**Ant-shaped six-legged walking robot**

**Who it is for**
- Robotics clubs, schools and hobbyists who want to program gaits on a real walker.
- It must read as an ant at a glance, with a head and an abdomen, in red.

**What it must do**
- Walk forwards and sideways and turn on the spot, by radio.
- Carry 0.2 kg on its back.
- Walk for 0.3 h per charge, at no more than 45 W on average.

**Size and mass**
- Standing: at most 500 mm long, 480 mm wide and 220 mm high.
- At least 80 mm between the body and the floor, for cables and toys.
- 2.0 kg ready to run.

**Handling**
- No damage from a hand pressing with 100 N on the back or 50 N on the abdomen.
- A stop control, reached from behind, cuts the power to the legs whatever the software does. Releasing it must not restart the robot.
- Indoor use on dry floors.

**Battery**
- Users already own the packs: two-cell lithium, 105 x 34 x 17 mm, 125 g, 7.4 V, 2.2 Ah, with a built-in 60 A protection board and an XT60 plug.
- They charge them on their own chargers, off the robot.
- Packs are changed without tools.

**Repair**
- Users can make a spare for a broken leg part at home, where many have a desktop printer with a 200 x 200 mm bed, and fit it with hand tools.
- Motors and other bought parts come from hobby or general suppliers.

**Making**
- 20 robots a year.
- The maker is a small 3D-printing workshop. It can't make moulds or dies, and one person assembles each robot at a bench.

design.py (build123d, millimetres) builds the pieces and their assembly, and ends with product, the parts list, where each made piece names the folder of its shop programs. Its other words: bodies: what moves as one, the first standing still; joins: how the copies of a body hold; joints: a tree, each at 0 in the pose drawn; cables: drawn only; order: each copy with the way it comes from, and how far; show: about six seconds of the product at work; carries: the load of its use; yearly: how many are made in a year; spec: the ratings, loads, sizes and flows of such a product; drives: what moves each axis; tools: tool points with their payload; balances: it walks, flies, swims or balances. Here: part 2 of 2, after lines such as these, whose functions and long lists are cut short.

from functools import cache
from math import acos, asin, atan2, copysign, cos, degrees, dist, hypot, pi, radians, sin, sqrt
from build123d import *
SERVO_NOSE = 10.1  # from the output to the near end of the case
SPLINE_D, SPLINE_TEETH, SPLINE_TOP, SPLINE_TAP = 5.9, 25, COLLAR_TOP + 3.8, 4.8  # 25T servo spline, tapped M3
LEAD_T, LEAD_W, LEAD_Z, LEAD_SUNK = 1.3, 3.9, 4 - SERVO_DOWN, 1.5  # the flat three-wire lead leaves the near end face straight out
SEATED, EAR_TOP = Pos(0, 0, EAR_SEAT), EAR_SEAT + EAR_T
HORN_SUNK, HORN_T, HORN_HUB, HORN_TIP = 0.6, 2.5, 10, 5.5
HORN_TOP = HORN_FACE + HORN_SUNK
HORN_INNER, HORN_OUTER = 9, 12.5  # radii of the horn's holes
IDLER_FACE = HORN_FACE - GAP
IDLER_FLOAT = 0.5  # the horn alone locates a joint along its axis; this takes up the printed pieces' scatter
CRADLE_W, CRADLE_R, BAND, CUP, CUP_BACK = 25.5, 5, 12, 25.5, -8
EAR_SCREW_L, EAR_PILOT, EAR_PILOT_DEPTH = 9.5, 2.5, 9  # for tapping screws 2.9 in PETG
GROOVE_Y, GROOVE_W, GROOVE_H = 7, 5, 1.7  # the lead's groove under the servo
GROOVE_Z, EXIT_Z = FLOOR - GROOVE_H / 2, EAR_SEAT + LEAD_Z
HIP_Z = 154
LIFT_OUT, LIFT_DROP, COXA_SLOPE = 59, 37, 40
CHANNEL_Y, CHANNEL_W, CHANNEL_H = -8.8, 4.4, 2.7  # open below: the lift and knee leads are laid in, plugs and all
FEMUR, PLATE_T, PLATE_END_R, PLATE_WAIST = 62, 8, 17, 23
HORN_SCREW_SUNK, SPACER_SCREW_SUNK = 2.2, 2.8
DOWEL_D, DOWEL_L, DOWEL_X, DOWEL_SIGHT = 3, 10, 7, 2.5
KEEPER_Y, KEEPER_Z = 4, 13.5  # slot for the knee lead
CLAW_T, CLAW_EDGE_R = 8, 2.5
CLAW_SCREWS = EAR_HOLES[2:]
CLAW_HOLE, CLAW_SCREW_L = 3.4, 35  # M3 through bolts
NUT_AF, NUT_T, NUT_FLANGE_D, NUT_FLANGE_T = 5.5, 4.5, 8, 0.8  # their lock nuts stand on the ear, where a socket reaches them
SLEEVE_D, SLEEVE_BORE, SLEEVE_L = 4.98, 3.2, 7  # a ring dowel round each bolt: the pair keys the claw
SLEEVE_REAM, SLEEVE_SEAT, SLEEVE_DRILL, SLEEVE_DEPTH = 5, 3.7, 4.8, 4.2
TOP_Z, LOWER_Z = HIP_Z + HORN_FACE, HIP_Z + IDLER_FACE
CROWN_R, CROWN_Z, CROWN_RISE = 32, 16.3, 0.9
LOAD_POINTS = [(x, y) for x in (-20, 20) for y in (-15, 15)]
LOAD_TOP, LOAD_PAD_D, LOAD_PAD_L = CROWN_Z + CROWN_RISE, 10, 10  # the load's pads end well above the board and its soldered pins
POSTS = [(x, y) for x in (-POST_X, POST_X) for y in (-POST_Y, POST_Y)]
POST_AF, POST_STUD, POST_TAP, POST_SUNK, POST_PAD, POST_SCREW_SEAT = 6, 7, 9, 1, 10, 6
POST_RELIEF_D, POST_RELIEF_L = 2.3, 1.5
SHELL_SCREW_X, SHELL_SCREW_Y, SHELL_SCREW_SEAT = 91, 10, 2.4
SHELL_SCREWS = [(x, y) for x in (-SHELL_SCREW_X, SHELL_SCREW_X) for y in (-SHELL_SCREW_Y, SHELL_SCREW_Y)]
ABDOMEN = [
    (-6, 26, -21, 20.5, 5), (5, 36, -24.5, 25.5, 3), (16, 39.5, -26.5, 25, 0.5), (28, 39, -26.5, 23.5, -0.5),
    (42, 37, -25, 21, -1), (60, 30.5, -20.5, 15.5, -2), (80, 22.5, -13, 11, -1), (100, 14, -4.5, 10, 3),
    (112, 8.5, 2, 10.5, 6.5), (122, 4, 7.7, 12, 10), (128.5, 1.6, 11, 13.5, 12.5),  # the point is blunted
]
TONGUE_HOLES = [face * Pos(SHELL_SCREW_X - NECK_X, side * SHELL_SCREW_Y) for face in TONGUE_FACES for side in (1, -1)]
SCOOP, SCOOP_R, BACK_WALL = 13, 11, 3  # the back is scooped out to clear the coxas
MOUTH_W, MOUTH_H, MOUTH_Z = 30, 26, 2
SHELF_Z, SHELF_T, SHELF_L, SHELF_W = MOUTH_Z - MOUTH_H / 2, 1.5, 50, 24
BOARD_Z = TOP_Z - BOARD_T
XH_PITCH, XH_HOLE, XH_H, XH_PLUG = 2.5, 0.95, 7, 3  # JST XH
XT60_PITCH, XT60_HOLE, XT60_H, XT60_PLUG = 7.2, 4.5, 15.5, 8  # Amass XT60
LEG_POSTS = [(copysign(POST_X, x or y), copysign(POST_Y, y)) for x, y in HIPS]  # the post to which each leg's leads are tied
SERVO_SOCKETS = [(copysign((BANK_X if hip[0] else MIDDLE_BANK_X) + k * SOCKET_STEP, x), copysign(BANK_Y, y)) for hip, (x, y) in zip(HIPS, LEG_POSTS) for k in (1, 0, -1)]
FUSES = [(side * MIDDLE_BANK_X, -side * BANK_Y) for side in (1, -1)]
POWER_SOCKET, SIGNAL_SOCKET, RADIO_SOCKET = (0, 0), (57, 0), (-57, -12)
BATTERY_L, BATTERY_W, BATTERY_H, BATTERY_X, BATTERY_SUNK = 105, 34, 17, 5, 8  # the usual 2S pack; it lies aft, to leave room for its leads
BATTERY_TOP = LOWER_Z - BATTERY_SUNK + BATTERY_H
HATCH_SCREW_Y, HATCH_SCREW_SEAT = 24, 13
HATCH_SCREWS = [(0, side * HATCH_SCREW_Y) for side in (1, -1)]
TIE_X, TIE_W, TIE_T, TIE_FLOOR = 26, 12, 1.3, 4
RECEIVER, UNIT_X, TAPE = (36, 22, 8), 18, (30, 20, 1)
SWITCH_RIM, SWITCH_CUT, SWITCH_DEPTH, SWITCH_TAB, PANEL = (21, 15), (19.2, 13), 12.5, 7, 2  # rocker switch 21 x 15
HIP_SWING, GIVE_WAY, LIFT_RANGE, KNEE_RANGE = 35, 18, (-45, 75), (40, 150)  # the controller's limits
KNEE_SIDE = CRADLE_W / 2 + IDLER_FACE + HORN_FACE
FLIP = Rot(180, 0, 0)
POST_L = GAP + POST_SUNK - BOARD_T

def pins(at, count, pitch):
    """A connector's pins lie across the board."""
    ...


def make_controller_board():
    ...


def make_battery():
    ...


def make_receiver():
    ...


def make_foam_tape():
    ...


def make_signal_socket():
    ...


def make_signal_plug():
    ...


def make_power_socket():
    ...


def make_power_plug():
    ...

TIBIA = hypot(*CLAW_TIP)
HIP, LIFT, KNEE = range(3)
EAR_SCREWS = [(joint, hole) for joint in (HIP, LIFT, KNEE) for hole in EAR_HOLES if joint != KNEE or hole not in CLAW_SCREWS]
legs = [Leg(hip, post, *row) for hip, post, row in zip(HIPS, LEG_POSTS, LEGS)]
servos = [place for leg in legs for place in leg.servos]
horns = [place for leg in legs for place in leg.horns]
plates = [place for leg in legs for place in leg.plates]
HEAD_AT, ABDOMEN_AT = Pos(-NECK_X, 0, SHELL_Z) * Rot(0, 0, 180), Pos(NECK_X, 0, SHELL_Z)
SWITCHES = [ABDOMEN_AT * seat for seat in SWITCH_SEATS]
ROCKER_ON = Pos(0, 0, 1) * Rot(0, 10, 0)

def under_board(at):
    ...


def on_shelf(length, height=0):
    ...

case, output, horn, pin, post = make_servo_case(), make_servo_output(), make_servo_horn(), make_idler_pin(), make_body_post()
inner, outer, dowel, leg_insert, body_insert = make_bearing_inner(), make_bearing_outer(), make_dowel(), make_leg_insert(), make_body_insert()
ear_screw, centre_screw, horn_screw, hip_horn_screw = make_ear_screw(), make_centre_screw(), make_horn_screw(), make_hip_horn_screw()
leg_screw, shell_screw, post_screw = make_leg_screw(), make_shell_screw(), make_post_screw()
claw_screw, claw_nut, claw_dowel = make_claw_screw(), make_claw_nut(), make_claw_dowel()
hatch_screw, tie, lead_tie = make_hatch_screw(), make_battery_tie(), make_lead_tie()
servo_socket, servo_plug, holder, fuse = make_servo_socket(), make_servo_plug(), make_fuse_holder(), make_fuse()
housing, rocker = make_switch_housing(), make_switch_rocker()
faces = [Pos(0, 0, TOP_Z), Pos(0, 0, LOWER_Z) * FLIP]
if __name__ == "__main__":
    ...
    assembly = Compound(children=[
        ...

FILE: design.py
        *[at * horn for at in horns],  # Servo horn
        *[at * Pos(0, 0, HORN_TOP) * centre_screw for at in horns],  # Centre screw
        *[leg.servos[joint] * Pos(*hole, EAR_TOP) * ear_screw for leg in legs for joint, hole in EAR_SCREWS],  # Ear screw
        *[at * Pos(0, 0, IDLER_FACE + IDLER_FLOAT) * pin for at in servos],  # Idler pin
        *[at * Pos(0, 0, IDLER_FACE) * inner for at in servos],  # Bearing inner ring
        *[at * Pos(0, 0, IDLER_FACE) * outer for at in horns],  # Bearing outer ring
        *[leg.horns[0] * Pos(side * HORN_INNER, 0, HORN_TOP - HORN_T) * FLIP * hip_horn_screw for leg in legs for side in (1, -1)],  # Hip horn screw
        *[at * Pos(side * HORN_OUTER, 0, PLATE_T - HORN_SCREW_SUNK) * horn_screw for at in plates for side in (1, -1)],  # Horn screw
        *[at * Pos(FEMUR / 2 + side * DOWEL_X, 0, -DOWEL_L / 2) * dowel for at in plates for side in (1, -1)],  # Dowel
        *[at * Pos(FEMUR / 2, 0, 0) * leg_insert for at in plates],  # Spacer insert
        *[at * Pos(FEMUR / 2, 0, PLATE_T - SPACER_SCREW_SUNK) * leg_screw for at in plates],  # Spacer screw
        *[leg.tibia * Pos(*hole, EAR_TOP) * claw_nut for leg in legs for hole in CLAW_SCREWS],  # Claw nut
        *[leg.claw * Pos(*hole, SLEEVE_SEAT - SLEEVE_L / 2) * claw_dowel for leg in legs for hole in CLAW_SCREWS],  # Claw dowel
        *[leg.claw * Pos(*hole, -CLAW_T) * FLIP * claw_screw for leg in legs for hole in CLAW_SCREWS],  # Claw screw
        *[at * hole * body_insert for at in (HEAD_AT, ABDOMEN_AT) for hole in TONGUE_HOLES],  # Shell insert
        *[face * Pos(*hole, SHELL_SCREW_SEAT) * shell_screw for face in faces for hole in SHELL_SCREWS],  # Shell screw
        *[Pos(*at, TOP_Z) * FLIP * body_insert for at in POSTS],  # Post insert
        *[faces[0] * Pos(*at, LOAD_TOP) * body_insert for at in LOAD_POINTS],  # Load insert
        *[Pos(*at, LOWER_Z - POST_SUNK) * post for at in POSTS],  # Body post
        *[Pos(*at, LOWER_Z - POST_SCREW_SEAT) * FLIP * post_screw for at in POSTS],  # Post screw
        Pos(0, 0, BOARD_Z) * make_controller_board(),  # Controller board-1
        *[under_board(at) * servo_socket for at in (*SERVO_SOCKETS, RADIO_SOCKET)],  # Servo socket
        *[under_board(at) * servo_plug for at in (*SERVO_SOCKETS, RADIO_SOCKET)],  # Servo plug
        *[leg.tie * lead_tie for leg in legs],  # Lead tie
        under_board(SIGNAL_SOCKET) * make_signal_socket(),  # Signal socket-1
        under_board(SIGNAL_SOCKET) * make_signal_plug(),  # Signal plug-1
        under_board(POWER_SOCKET) * make_power_socket(),  # Power socket-1
        under_board(POWER_SOCKET) * make_power_plug(),  # Power plug-1
        *[under_board(at) * holder for at in FUSES],  # Fuse holder
        *[under_board(at) * fuse for at in FUSES],  # Fuse
        Pos(BATTERY_X, 0, LOWER_Z - BATTERY_SUNK) * make_battery(),  # Battery-1
        *[Pos(side * TIE_X, 0, BATTERY_TOP) * tie for side in (-1, 1)],  # Battery tie
        *[faces[1] * Pos(*at, BATTERY_SUNK) * body_insert for at in HATCH_SCREWS],  # Hatch insert
        *[faces[1] * Pos(*at, HATCH_SCREW_SEAT) * hatch_screw for at in HATCH_SCREWS],  # Hatch screw
        SWITCHES[0] * housing,  # Main switch housing-1
        SWITCHES[0] * ROCKER_ON * rocker,  # Main switch rocker-1
        SWITCHES[1] * housing,  # Stop switch housing-1
        SWITCHES[1] * ROCKER_ON * rocker,  # Stop switch rocker-1
        on_shelf(TAPE[0]) * make_foam_tape(),  # Foam tape-1
        on_shelf(RECEIVER[0], TAPE[2]) * make_receiver(),  # Receiver-1
    ])


# ---------------------------------------------------------------- the product

def of_leg(piece, number, count, *which):
    """Copies of a piece of which each leg has count: all of that leg's, or those in the places given."""
    return [f"{piece}-{number * count + k + 1}" for k in which or range(count)]


def copies(piece, *numbers):
    return [f"{piece}-{n}" for n in numbers]


def point(place, at=(0, 0, 0)):
    return [round(v, 3) for v in (place * Pos(*at)).position]


def axis(place, along=(0, 0, 1)):
    return [round(v, 6) for v in (place * Pos(*along)).position - place.position]


def put(pieces, way=None, travel=30):
    return {"put": pieces, "from": way, "travel": travel} if way else {"put": pieces}


def run(body, place, *spots):
    """Points of a cable on one body: x, y, z at that place, then the cable's direction if it is held to one."""
    return [[body, point(place, spot[:3]), *([axis(place, Vector(spot[3:]).normalized())] if spot[3:] else [])] for spot in spots]


WORLD, ABOVE, BELOW = Location(), [0, 0, 1], [0, 0, -1]
JOINTS = ("hip", "lift", "knee")
SERVO = "hobby servo standard 55 g, metal gears, 180 deg, MG996R case, high-voltage type for 6 to 8.4 V, 1.3 N m and 2.5 A stalled at 7.4 V, 400 mm lead"
LIFT_SERVO = "hobby servo standard 60 g, digital, 180 deg, DS3218 case, high-voltage type for 6 to 8.4 V, 2 N m and 2.6 A stalled at 7.4 V, 400 mm lead"
STALL_TORQUE, STALL_AMPS, SERVO_SPEED = (1.3, 2, 1.3), (2.5, 2.6, 2.5), 330  # hip, lift, knee; a third of the stall torque is rated; the speed is without load
VOLTS = 7.4
bodies, joins, joints, drives, cables = {"body": []}, [], [], [], []
leg_groups, hip_steps = [], []
XH_END, XT60_END = BOARD_Z - XH_H - XH_PLUG, BOARD_Z - XT60_H - XT60_PLUG


def heat_set(inserts, holder):
    return [[insert, holder, "press"] for insert in inserts]


def out_of_cradle():
    """A servo's lead turns back behind the window and leaves by the open groove, in which it is laid before the servo goes in."""
    rise = EXIT_Z - GROOVE_Z
    return [(SERVO_NOSE - LEAD_SUNK, 0, EXIT_Z, 1, 0, 0), (SERVO_NOSE, 0, EXIT_Z, 1, 0, 0),
            (SERVO_NOSE + hypot(GROOVE_Y, rise) / 2, GROOVE_Y / 2, EXIT_Z - rise / 2, 0, GROOVE_Y, -rise),
            (SERVO_NOSE, GROOVE_Y, GROOVE_Z, -1, 0, 0), (CUP_BACK, GROOVE_Y, GROOVE_Z, -1, 0, 0)]


def along_channel(tier):
    """The lift lead and, under it, the knee lead lie in the coxa's channel."""
    z = CHANNEL_H - CUP - (tier + 0.5) * CHANNEL_H / 2
    return [(25.5 - tier, CHANNEL_Y, z - 5.7, -cos(radians(COXA_SLOPE)), 0, sin(radians(COXA_SLOPE))), (17, CHANNEL_Y, z, -1, 0, 0), (CUP_BACK, CHANNEL_Y, z, -1, 0, 0)]


def to_socket(leg, joint, socket_at):
    """From under the hip servo, with a bow for its swing, up the post, through the tie and into the lead's plug."""
    low, corner = HIP_Z + GROOVE_Z - (LEAD_T + 0.1) * joint, bool(leg.hip[0])
    tied = Vector(point(leg.tie, (POST_AF / 2 + (joint + 0.5) * LEAD_T, 0, 0)))
    bow = Vector(point(Pos(*leg.hip) * Rot(0, 0, leg.centre), (-46 if corner else -31, 0, 0)))
    foot = tied + Vector(copysign(12, bow.X - tied.X), 0)
    between = (tied + Vector(socket_at)) / 2
    return [(bow.X, bow.Y, low), (foot.X, foot.Y, low), (tied.X, tied.Y, tied.Z - 2, 0, 0, 1), (tied.X, tied.Y, tied.Z + 2, 0, 0, 1),
            (between.X, between.Y, (tied.Z + XH_END) / 2), (*socket_at, XH_END, 0, 0, 1)]


for i, leg in enumerate(legs):
    coxa_body, femur_body, tibia_body = (f"{leg.name} {link}" for link in ("coxa", "femur", "tibia"))
    coxa_copy, spacer_copy, cradle_copy, claw_copy = (f"{piece}-{i + 1}" for piece in ("Coxa", "Femur spacer", "Knee cradle", "Claw"))
    plate_copies = of_leg("Femur plate", i, 2)

    def at_joints(pieces, *which):
        return [copy for piece in pieces for copy in of_leg(piece, i, 3, *which)]

    def servo(joint):
        return [f"Lift servo {part}-{i + 1}" if joint == LIFT else f"Servo {part}-{2 * i + 1 + (joint == KNEE)}" for part in ("case", "output")]

    def ear_screws(joint):
        return of_leg("Ear screw", i, len(EAR_SCREWS), *(k for k, (owner, _) in enumerate(EAR_SCREWS) if owner == joint))

    def bearing(joint):
        return at_joints(["Bearing outer ring", "Bearing inner ring"], joint)

    def servo_steps(joint):
        way = axis(leg.servos[joint])
        steps = [put(at_joints(["Idler pin"], joint), [-v for v in way], 15),
                 put(servo(joint), way, 40), put(ear_screws(joint), way)]
        return steps + [put(at_joints([piece], joint), way, 15) for piece in ("Servo horn", "Centre screw") if joint != HIP]

    fixed, driven = ["Idler pin", "Bearing inner ring"], ["Servo horn", "Centre screw", "Bearing outer ring"]
    cases, outputs = zip(*map(servo, (HIP, LIFT, KNEE)))
    bodies[coxa_body] = [coxa_copy, cases[HIP], cases[LIFT], *at_joints(fixed, HIP, LIFT), *ear_screws(HIP), *ear_screws(LIFT)]
    bodies[femur_body] = [*plate_copies, spacer_copy, outputs[LIFT], outputs[KNEE], *at_joints(driven, LIFT, KNEE), *of_leg("Horn screw", i, 4), *of_leg("Dowel", i, 4),
                          *of_leg("Spacer insert", i, 2), *of_leg("Spacer screw", i, 2)]
    bodies[tibia_body] = [cradle_copy, claw_copy, cases[KNEE], *at_joints(fixed, KNEE), *ear_screws(KNEE),
                          *of_leg("Claw nut", i, 2), *of_leg("Claw dowel", i, 2), *of_leg("Claw screw", i, 2)]

    joins += [[copy, holder, "press"] for copy, holder in zip(at_joints(["Idler pin"]), (coxa_copy, coxa_copy, cradle_copy))]
    joins += [[copy, holder, "press"] for copy, holder in zip(at_joints(["Bearing outer ring"]), ("Lower plate-1", *plate_copies[::-1]))]
    joins += [[copy, spacer_copy, "press"] for copy in of_leg("Dowel", i, 4)]
    joins += heat_set(of_leg("Spacer insert", i, 2), spacer_copy)
    joins.append([f"Lead tie-{i + 1}", f"Body post-{POSTS.index(LEG_POSTS[i]) + 1}", "tie"])

    across, back = axis(leg.coxa, (0, 1, 0)), axis(leg.coxa, (0, -1, 0))
    chain = ("body", coxa_body, femur_body, tibia_body)
    limits = ((leg.centre - HIP_SWING, leg.centre + HIP_SWING), LIFT_RANGE, KNEE_RANGE)
    for joint, posed in enumerate((leg.swing, leg.lift, leg.knee)):
        name = f"{leg.name} {JOINTS[joint]}"
        joints.append({"name": name, "type": "hinge", "on": chain[joint], "moves": chain[joint + 1], "at": point(leg.servos[joint]),
                       "axis": ABOVE if joint == HIP else back, "range": [round(end - posed, 1) for end in limits[joint]]})
        if joint == HIP and leg.hip[0]:  # a corner leg's last degrees toward the middle are free once the middle leg has given way
            joints[-1]["after"] = {f"middle {leg.name.split()[1]} hip": copysign(GIVE_WAY, leg.hip[0] * leg.hip[1])}
        drives.append({"joint": name, "by": servo(joint), "rated": round(STALL_TORQUE[joint] / 3, 2), "peak": STALL_TORQUE[joint], "speed": SERVO_SPEED, "brake": False})

    leg_groups += [
        {"group": coxa_body, "steps": [put([coxa_copy]), *servo_steps(HIP), *servo_steps(LIFT)]},
        {"group": tibia_body, "steps": [
            put([cradle_copy]), *servo_steps(KNEE), put(of_leg("Claw dowel", i, 2), across, 15), put([claw_copy], across, 15),
            put(of_leg("Claw screw", i, 2), across, 40), put(of_leg("Claw nut", i, 2), back, 15)]},
        {"group": f"{leg.name} spacer", "steps": [put([spacer_copy]), *(
            put(of_leg("Spacer insert", i, 2, p) + of_leg("Dowel", i, 4, 2 * p, 2 * p + 1), way, 15) for p, way in enumerate((across, back)))]},
        {"group": f"{leg.name} closing plate", "steps": [put(plate_copies[:1]), put(bearing(KNEE), back, 10)]},
        {"group": f"{leg.name} leg", "steps": [
            put(plate_copies[1:]), put(bearing(LIFT), across, 10), put([f"@{leg.name} spacer"], across, 15), put(of_leg("Spacer screw", i, 2, 1), back),
            put([f"@{coxa_body}"], across, 70), put([f"@{tibia_body}"], across, 70), put(of_leg("Horn screw", i, 4, 2, 3), back),
            put([f"@{leg.name} closing plate"], across, 15), put(of_leg("Spacer screw", i, 2, 0) + of_leg("Horn screw", i, 4, 0, 1), across)]},
    ]
    hip_steps += [put([f"@{leg.name} leg"], BELOW, 90), put(at_joints(["Centre screw"], HIP), ABOVE)]

    # The knee lead hangs in a loop under the knee, passes the keeper, goes round the lift servo's nose and crosses under that servo to the channel.
    # Each lead is cut to its length and crimped into its keyed plug on the bench. Its whole way is open from the side, so no plug is threaded.
    lift_at, keeper = leg.servos[LIFT], (KEEPER_Y, KEEPER_Z - 0.5, -1, 0, 0)
    ways = [
        run(coxa_body, leg.coxa, *out_of_cradle()),
        run(coxa_body, lift_at, *out_of_cradle(), (-17, 10.5, GROOVE_Z)) + run(coxa_body, leg.coxa, *along_channel(0)),
        run(tibia_body, leg.tibia, *out_of_cradle()) + run(femur_body, leg.spacer, (24, 21, 19.5), (18, 27, 19.5, -1, 0, 0), (12, 21, 19), (9, 8, 15.5), (3, *keeper), (-3, *keeper))
        + run(coxa_body, lift_at, (22, -3, 12.5), (15, 16, 11), (2, 20, 3), (-10, 18, -12)) + run(coxa_body, leg.coxa, *along_channel(1)),
    ]
    for joint, way in enumerate(ways):
        cables.append({"d": LEAD_T, "finish": "brown plastic", "through": way + run("body", WORLD, *to_socket(leg, joint, SERVO_SOCKETS[3 * i + joint]))})

# Supply. The pack (7.4 V, 2.2 Ah, 66 A, protected at 60 A) is plugged straight into the board by its own leads of 3.3 mm2 and an XT60 (60 A peak).
# Servo rails, front and rear: the pack's voltage, which the servos are made for; 6 A in the walk, 46 A with all 18 stalled. Each rail takes nine servos (23 A)
# through a blade fuse of 25 A, a shunt and two cut-off transistors. The controller reads both shunts and cuts the rails when one carries over 8 A for a second, as a jammed leg makes it do.
# It slows the steps when the two rails together average more than 42 W.
# Each servo (with its own driver and potentiometer) takes plus, ground and its pulse by its own flat lead of 0.33 mm2 and a 3 A plug, behind its own resettable fuse.
# That fuse holds 1.1 A (a lift servo at its rated torque takes 0.9 A) and trips from 1.95 A, which a stalled servo passes even on a flat pack (2.1 A at 6.6 V).
# Logic rail: pack -> resettable fuse of 0.5 A on the board -> main switch -> receiver, battery divider and the 3.3 V regulator, 0.1 A. Without it the servo rails are off.
# Stop: the switch's loop clears a latch, which cuts the servo rails whatever the program does; the controller reads the loop through 100 k, too weak to hold the latch.
# Each rail's gates are pulled through a diode of their own, so the stop cuts one rail even when the other's fuse has blown.
# Closing it again starts nothing: the operator arms the robot by radio, and the legs get their pulses one after another. The receiver sends serial data by a flat lead of three cores.
# Charging: off the robot, which has no inlet. Two thumb screws free the hatch with the pack on it; two fingers pull the XT60 through the bay, and a hobby charger
# takes that plug (2S, 8.4 V, 2 A). The pack's own board balances its cells, reads its thermistor and cuts it off when it is too hot, too full or flat.
POWER_D, SIGNAL_D = 3.6, 1.2
PACK_END, PACK_LEAD_R = BATTERY_X - BATTERY_L / 2, 11


def wire(d, colour, *parts):
    return {"d": d, "finish": f"{colour} plastic", "through": [spot for part in parts for spot in part]}


def spare_turn(at, y):
    """From inside a shell, where one loose wave lets it be drawn off, between the coxas to the body."""
    return run("body", at, (36, y, MOUTH_Z + 11), (SCOOP + BACK_WALL, y, MOUTH_Z, -1, 0, 0), (-20, y, MOUTH_Z, -1, 0, 0))


for side, colour in ((-1, "red"), (1, "black")):  # long enough to lay the hatch and the pack beside the bay, with the plug in hand
    y, over = side * XT60_PITCH / 2, BATTERY_TOP + TIE_T + POWER_D / 2 + 0.5
    cables.append(wire(POWER_D, colour, run(
        "body", WORLD, (PACK_END, 2 * y, over - 1.6 * PACK_LEAD_R, -1, 0, 0.2), (PACK_END - PACK_LEAD_R, 2 * y, over - 0.5 * PACK_LEAD_R, 0, 0, 1),
        (PACK_END, 1.5 * y, over + 0.5 * PACK_LEAD_R, 1, 0, 0), (-PACK_LEAD_R, y, over, 1, 0, 0), (0, y, XT60_END, 0, 0, 1))))
for n, (x, y) in enumerate(pins(SIGNAL_SOCKET, 4, XH_PITCH)):  # two to the stop switch, two to the main switch
    tab = run("body", SWITCHES[n < 2], (n % 2 * SWITCH_TAB, 0, -SWITCH_DEPTH - 7.5, 0, 0, -1))
    cables.append(wire(SIGNAL_D, "yellow" if n < 2 else "orange", tab, spare_turn(ABDOMEN_AT, y - 6), run("body", WORLD, (x, y, XH_END, 0, 0, 1))))
cables.append(wire(LEAD_T, "brown", run("body", HEAD_AT, (UNIT_X, 4, SHELF_Z + 6, -1, 0, 0), (-20, 6, SHELF_Z + 6, -1, 0, 0)), run("body", WORLD, (*RADIO_SOCKET, XH_END, 0, 0, 1))))

for name, place in zip(("Main", "Stop"), SWITCHES):
    pair = [f"{name} switch housing-1", f"{name} switch rocker-1"]
    bodies[f"{name.lower()} rocker"] = pair[1:]
    joints.append({"name": f"{name.lower()} switch", "type": "hinge", "on": "body", "moves": f"{name.lower()} rocker", "at": point(place, (0, 0, 1)),
                   "axis": axis(place, (0, 1, 0)), "range": [-20, 0], "holds_by": pair})  # by the switch's own toggle spring
    joins.append([pair[0], "Abdomen-1", "snap"])

SOCKETS = range(1, len(SERVO_SOCKETS) + 2)  # the last is the receiver's
MATES = [(f"Servo plug-{n}", f"Servo socket-{n}") for n in SOCKETS] + [(f"{name} plug-1", f"{name} socket-1") for name in ("Signal", "Power")]
ON_BOARD = [fixed for _, fixed in MATES] + copies("Fuse holder", 1, 2)
joins += heat_set(copies("Post insert", 1, 2, 3, 4), "Top plate-1") + heat_set(copies("Hatch insert", 1, 2), "Lower plate-1")
joins += heat_set(copies("Load insert", 1, 2, 3, 4), "Top plate-1")
joins += heat_set(copies("Shell insert", 1, 2, 3, 4), "Head-1") + heat_set(copies("Shell insert", 5, 6, 7, 8), "Abdomen-1")
joins += [[copy, "Controller board-1", "solder"] for copy in ON_BOARD]
joins += [[*pair, "press"] for pair in MATES]
joins += [[f"Fuse-{n}", f"Fuse holder-{n}", "clamp"] for n in (1, 2)]  # the holder's spring clips grip the blades
joins += [["Foam tape-1", "Head-1", "glue"], ["Foam tape-1", "Receiver-1", "glue"]]
joins += [[strap, held, "tie"] for strap in copies("Battery tie", 1, 2) for held in ("Battery hatch-1", "Battery-1")]


def shell_steps(name, first):
    return [put([f"{name}-1"]), put(copies("Shell insert", first, first + 1), ABOVE, 10), put(copies("Shell insert", first + 2, first + 3), BELOW, 10)]


order = [
    *leg_groups,
    {"group": "receiver", "steps": [put(["Receiver-1"]), put(["Foam tape-1"], BELOW, 10)]},
    {"group": "head", "steps": [*shell_steps("Head", 1), {"put": ["@receiver"], "path": [[0, 0, 2], [90, 0, 0]]}]},
    {"group": "abdomen", "steps": [
        *shell_steps("Abdomen", 5), *(put([f"{name} switch housing-1", f"{name} switch rocker-1"], axis(place), 35) for name, place in zip(("Main", "Stop"), SWITCHES))]},
    {"group": "controller", "steps": [put(["Controller board-1"]), put(ON_BOARD, BELOW, 10), put(copies("Fuse", 1, 2), BELOW, 15)]},
    {"group": "belly", "steps": [
        put(["Lower plate-1"]), *(put(of_leg("Bearing outer ring", i, 3, HIP) + of_leg("Bearing inner ring", i, 3, HIP), ABOVE, 10) for i in range(len(legs))),
        put(copies("Hatch insert", 1, 2), BELOW, 20)]},
    {"group": "battery", "steps": [put(["Battery hatch-1"]), put(["Battery-1"], ABOVE), {"put": copies("Battery tie", 1, 2), "in_place": "tied"}]},
    put(["Top plate-1"]),
    put(copies("Post insert", 1, 2, 3, 4), BELOW, 12),
    put(copies("Load insert", 1, 2, 3, 4), ABOVE, 12),
    put([copy for i in range(len(legs)) for copy in of_leg("Servo horn", i, 3, HIP)], BELOW, 15),
    put(copies("Hip horn screw", *range(1, 2 * len(legs) + 1)), BELOW, 15),
    put(["@controller"], BELOW),
    put(copies("Body post", 1, 2, 3, 4), BELOW),
    *hip_steps,
    put(copies("Servo plug", *SOCKETS[:-1]), BELOW, 40),
    {"put": copies("Lead tie", *range(1, len(legs) + 1)), "in_place": "tied"},
    put(["@belly"], BELOW, 60),
    put(copies("Post screw", 1, 2, 3, 4), BELOW),
    put(["@head"], [-1, 0, 0], 40),
    put(["@abdomen"], [1, 0, 0], 40),
    put(copies("Shell screw", 1, 2, 3, 4), ABOVE),
    put(copies("Shell screw", 5, 6, 7, 8), BELOW),
    put([f"Servo plug-{SOCKETS[-1]}", "Signal plug-1", "Power plug-1"], BELOW, 70),  # through the open battery bay
    put(["@battery"], BELOW, 50),
    put(copies("Hatch screw", 1, 2), BELOW),
]


def reach(leg, forward, up, drawn_in):
    """The joint values that move a claw's tip forward and up from its place in the pose, or from that place drawn in for the walk."""
    inward = drawn_in * (FEMUR * cos(radians(leg.lift)) - TIBIA * cos(radians(leg.lift + leg.knee)) - WALK_OUT)
    x = leg.foot.X - leg.hip[0] - inward * cos(radians(leg.swing)) - forward
    y = leg.foot.Y - leg.hip[1] - inward * sin(radians(leg.swing))
    aside = KNEE_SIDE + BAND + CLAW_T / 2
    out = sqrt(x * x + y * y - aside ** 2)
    swing = degrees(atan2(y, x) - atan2(aside, out))
    out, rise = out - LIFT_OUT, leg.foot.Z + up - HIP_Z + LIFT_DROP
    span = hypot(out, rise)
    lift = degrees(atan2(rise, out) + acos((FEMUR ** 2 + span ** 2 - TIBIA ** 2) / (2 * FEMUR * span)))
    knee = degrees(acos((FEMUR ** 2 + TIBIA ** 2 - span ** 2) / (2 * FEMUR * TIBIA)))
    return {f"{leg.name} {name}": round(value, 1) for name, value in zip(JOINTS, (swing - leg.swing, lift - leg.lift, knee - leg.knee))}


# It walks with its feet 44 mm outside the lift axes, and the middle feet, which carry most, step in first and out last.
# With the payload no lift servo then holds more than 0.6 N m (30% of its stall), no knee more than 0.25.
STRIDE, STEP_UP, WALK_OUT = 25, 16, 44
POSED, RAISED, UNDER, AHEAD, BEHIND = (0, 0, False), (0, STEP_UP, False), (0, 0, True), (STRIDE, 0, True), (-STRIDE, 0, True)


def gait(first, second, middle=UNDER):
    """The steps of the two tripods; while one stands as posed, its middle leg takes the third."""
    steps = [middle if step == POSED and not leg.hip[0] else step for leg, step in zip(legs, (first, second) * 3)]
    return {"move": {name: value for leg, step in zip(legs, steps) for name, value in reach(leg, *step).items()}, "seconds": 0.25}


START = [gait(POSED, POSED, RAISED), gait(POSED, POSED), gait(POSED, RAISED), gait(POSED, UNDER)]
WALK = [gait(RAISED, UNDER), gait(AHEAD, BEHIND), gait(UNDER, RAISED), gait(BEHIND, AHEAD)]
HALT = [gait(RAISED, UNDER), *reversed(START), gait(POSED, POSED, POSED)]
WAVE = [{"move": {"front left hip": hip, "front left lift": lift, "front left knee": knee}, "seconds": 0.6} for hip, lift, knee in ((-20, 25, 75), (18, 25, 45), (0, 0, 0))]


def printed(folder):
    return {"folder": folder, "material": "PETG", "finish": f"{RED} plastic"}


def sintered(folder):
    return {"folder": folder, "material": "PA12", "finish": f"{RED} paint"}


def bought(name, material, finish, grams, **more):
    return {"bought": name, "material": material, "finish": finish, "grams": grams, **more}


def tapped(d, pitch, start, end, male=False):
    return {"male": male, "d": d, "pitch": pitch, "from": list(start), "to": list(end)}


RED = "#d93c44"
BEARING, SWITCH = "ball bearing MR105ZZ 5 x 10 x 4", "snap-in rocker switch 21 x 15, cut-out 19.2 x 13, 1-pole, 6 A at 12 V DC"
SPLINE_THREAD = [tapped(3, 0.5, (0, 0, SPLINE_TOP), (0, 0, SPLINE_TOP - SPLINE_TAP))]

product = {
    "name": "Ant hexapod robot",
    "yearly": 20,
    "pieces": {
        "Top plate": sintered("top_plate"),
        "Lower plate": sintered("lower_plate"),
        "Battery hatch": sintered("battery_hatch"),
        "Head": sintered("head"),
        "Abdomen": sintered("abdomen"),
        "Coxa": printed("coxa"),
        "Femur plate": printed("femur_plate"),
        "Femur spacer": printed("femur_spacer"),
        "Knee cradle": printed("knee_cradle"),
        "Claw": printed("claw"),
        "Idler pin": {"folder": "idler_pin", "material": "stainless steel 303", "finish": "stainless steel"},
        "Body post": {"folder": "body_post", "material": "aluminium 6061-T6", "finish": "black anodised aluminium",
                      "threads": [tapped(3, 0.5, (0, 0, 0), (0, 0, POST_TAP)), tapped(3, 0.5, (0, 0, POST_L + POST_STUD), (0, 0, POST_L + POST_RELIEF_L), male=True)]},
        "Controller board": {"folder": "controller_board", "material": "FR4", "finish": "black plastic"},  # the black is its solder mask
        "Servo case": bought(SERVO, "pa6, glass-filled", "#857c7f plastic", 53.8),
        "Servo output": bought(SERVO, "brass", "brass", 1.2, threads=SPLINE_THREAD),
        "Lift servo case": bought(LIFT_SERVO, "pa6, glass-filled", "#857c7f plastic", 58.8),
        "Lift servo output": bought(LIFT_SERVO, "brass", "brass", 1.2, threads=SPLINE_THREAD),
        "Servo horn": bought("servo horn 25T, two arms, aluminium", "aluminium", "aluminium", 1.8,
                             threads=[tapped(2, 0.4, (side * HORN_OUTER, 0, HORN_TOP), (side * HORN_OUTER, 0, HORN_TOP - HORN_T)) for side in (1, -1)]),
        "Bearing inner ring": bought(BEARING, "bearing steel", "steel", 0.5),
        "Bearing outer ring": bought(BEARING, "bearing steel", "steel", 0.8),
        "Centre screw": {"bought": "ISO7380 M3x6", "finish": "blackened steel"},
        "Ear screw": bought("pan head tapping screw with collar DIN 968 2.9 x 9.5", "steel", "zinc steel", 0.7, threads=[tapped(2.9, -1.1, (0, 0, 0), (0, 0, -EAR_SCREW_L), male=True)]),
        "Hip horn screw": {"bought": "TAPPING 2.2x7"},
        "Horn screw": {"bought": "ISO4762 M2x8", "finish": "blackened steel"},
        "Spacer screw": {"bought": "ISO4762 M2.5x10", "finish": "blackened steel"},
        "Claw screw": bought("flanged button head screw ISO 7380-2 M3 x 35", "steel", "blackened steel", 1.9, threads=[tapped(3, 0.5, (0, 0, 0), (0, 0, -CLAW_SCREW_L), male=True)]),
        "Claw nut": bought("flanged lock nut with nylon insert DIN 6926 M3", "steel", "zinc steel", 0.7, threads=[tapped(3, 0.5, (0, 0, 0), (0, 0, NUT_T))]),
        "Claw dowel": bought("ring dowel 5 f7 x 3.2 x 7", "steel", "steel", 0.62),
        "Shell screw": {"bought": "ISO7380 M3x8", "finish": "blackened steel"},
        "Hatch screw": bought("knurled thumb screw M3 x 10, with collar, head 12 x 7.5", "stainless steel 303", "stainless steel", 3.7, threads=[tapped(3, 0.5, (0, 0, 0), (0, 0, -10), male=True)]),
        "Post screw": {"bought": "ISO4762 M3x12", "finish": "blackened steel"},
        "Dowel": {"bought": "ISO2338 3x10"},
        "Spacer insert": {"bought": "INSERT M2.5x4"},
        "Shell insert": {"bought": "INSERT M3x6"},
        "Hatch insert": {"bought": "INSERT M3x6"},
        "Post insert": {"bought": "INSERT M3x6"},
        "Load insert": {"bought": "INSERT M3x6"},
        "Servo socket": bought("JST XH board socket, 3 pins, 3 A", "pa66 and brass", "black plastic", 0.4),
        "Servo plug": bought("JST XH plug, 3 pins, 3 A", "pa66 and brass", "black plastic", 0.3),
        "Signal socket": bought("JST XH board socket, 4 pins, 3 A", "pa66 and brass", "black plastic", 0.5),
        "Signal plug": bought("JST XH plug, 4 pins, 3 A", "pa66 and brass", "black plastic", 0.4),
        "Power socket": bought("XT60 board socket, 30 A, 60 A peak", "pa66 and brass", "black plastic", 3.5),
        "Power plug": bought("XT60 plug, 30 A, 60 A peak", "pa66 and brass", "black plastic", 3.5),
        "Fuse holder": bought("housed board fuse clip for a mini blade fuse, Keystone 3568, 30 A", "pa66 and brass", "black plastic", 1.5),
        "Fuse": bought("mini blade fuse 25 A, 32 V", "pa66 and zinc", "clear", 0.5),
        "Battery": bought("lithium polymer pack 2S, 105 x 34 x 17, 7.4 V, 2200 mAh, 30 C, with a balancing 60 A protection board that reads its thermistor", "lithium polymer", "#2a2326 plastic", 125),
        "Battery tie": bought("hook-and-loop strap 12 x 150", "nylon fabric", "black fabric", 1.5, flexible=True),
        "Lead tie": bought("cable tie 2.5 x 100, nylon, 80 N", "pa66", "black plastic", 0.3, flexible=True),
        "Main switch housing": bought(SWITCH, "pa66", "black plastic", 3),
        "Main switch rocker": bought(SWITCH, "pa66", "black plastic", 1),
        "Stop switch housing": bought(SWITCH + ", red", "pa66", "black plastic", 3),
        "Stop switch rocker": bought(SWITCH + ", red", "pa66", "red plastic", 1),
        "Receiver": bought("radio receiver 2.4 GHz, 4 to 8.4 V 30 mA, serial output at 3.3 V, built-in aerial", "ABS", "black plastic", 7),
        "Foam tape": bought("double-sided acrylic foam tape 30 x 20 x 1, to 90 C", "foam", "grey plastic", 0.2),
    },
    "bodies": bodies,
    "joins": joins,
    "joints": joints,
    "drives": drives,

    "tools": [{"on": "Top plate-1", "at": [0, 0, TOP_Z + CROWN_Z + CROWN_RISE], "payload_kg": 0.2}],
    "balances": True,
    "cables": cables,
    "order": order,
    "show": [*START, *WALK, *WALK, *HALT, *WAVE],
    "carries": [{"on": ["Top plate-1"], "newtons": 2}],
    "spec": {"grams": 2000, "volts": VOLTS, "watts": 45, "run_hours": 0.3, "loads": [
        {"on": "Claw-2", "newtons": 33, "way": ABOVE, "at": point(Pos(legs[1].foot))},
        {"on": "Claw-2", "newtons": 11, "way": [1, 0, 0], "at": point(Pos(legs[1].foot))},
        {"on": "Top plate-1", "newtons": 100, "way": BELOW, "at": [0, 0, TOP_Z + CROWN_Z + CROWN_RISE]},
        {"on": "Abdomen-1", "newtons": 50, "way": BELOW, "at": point(ABDOMEN_AT, (ABDOMEN[4][0], 0, ABDOMEN[4][3]))}]},
}
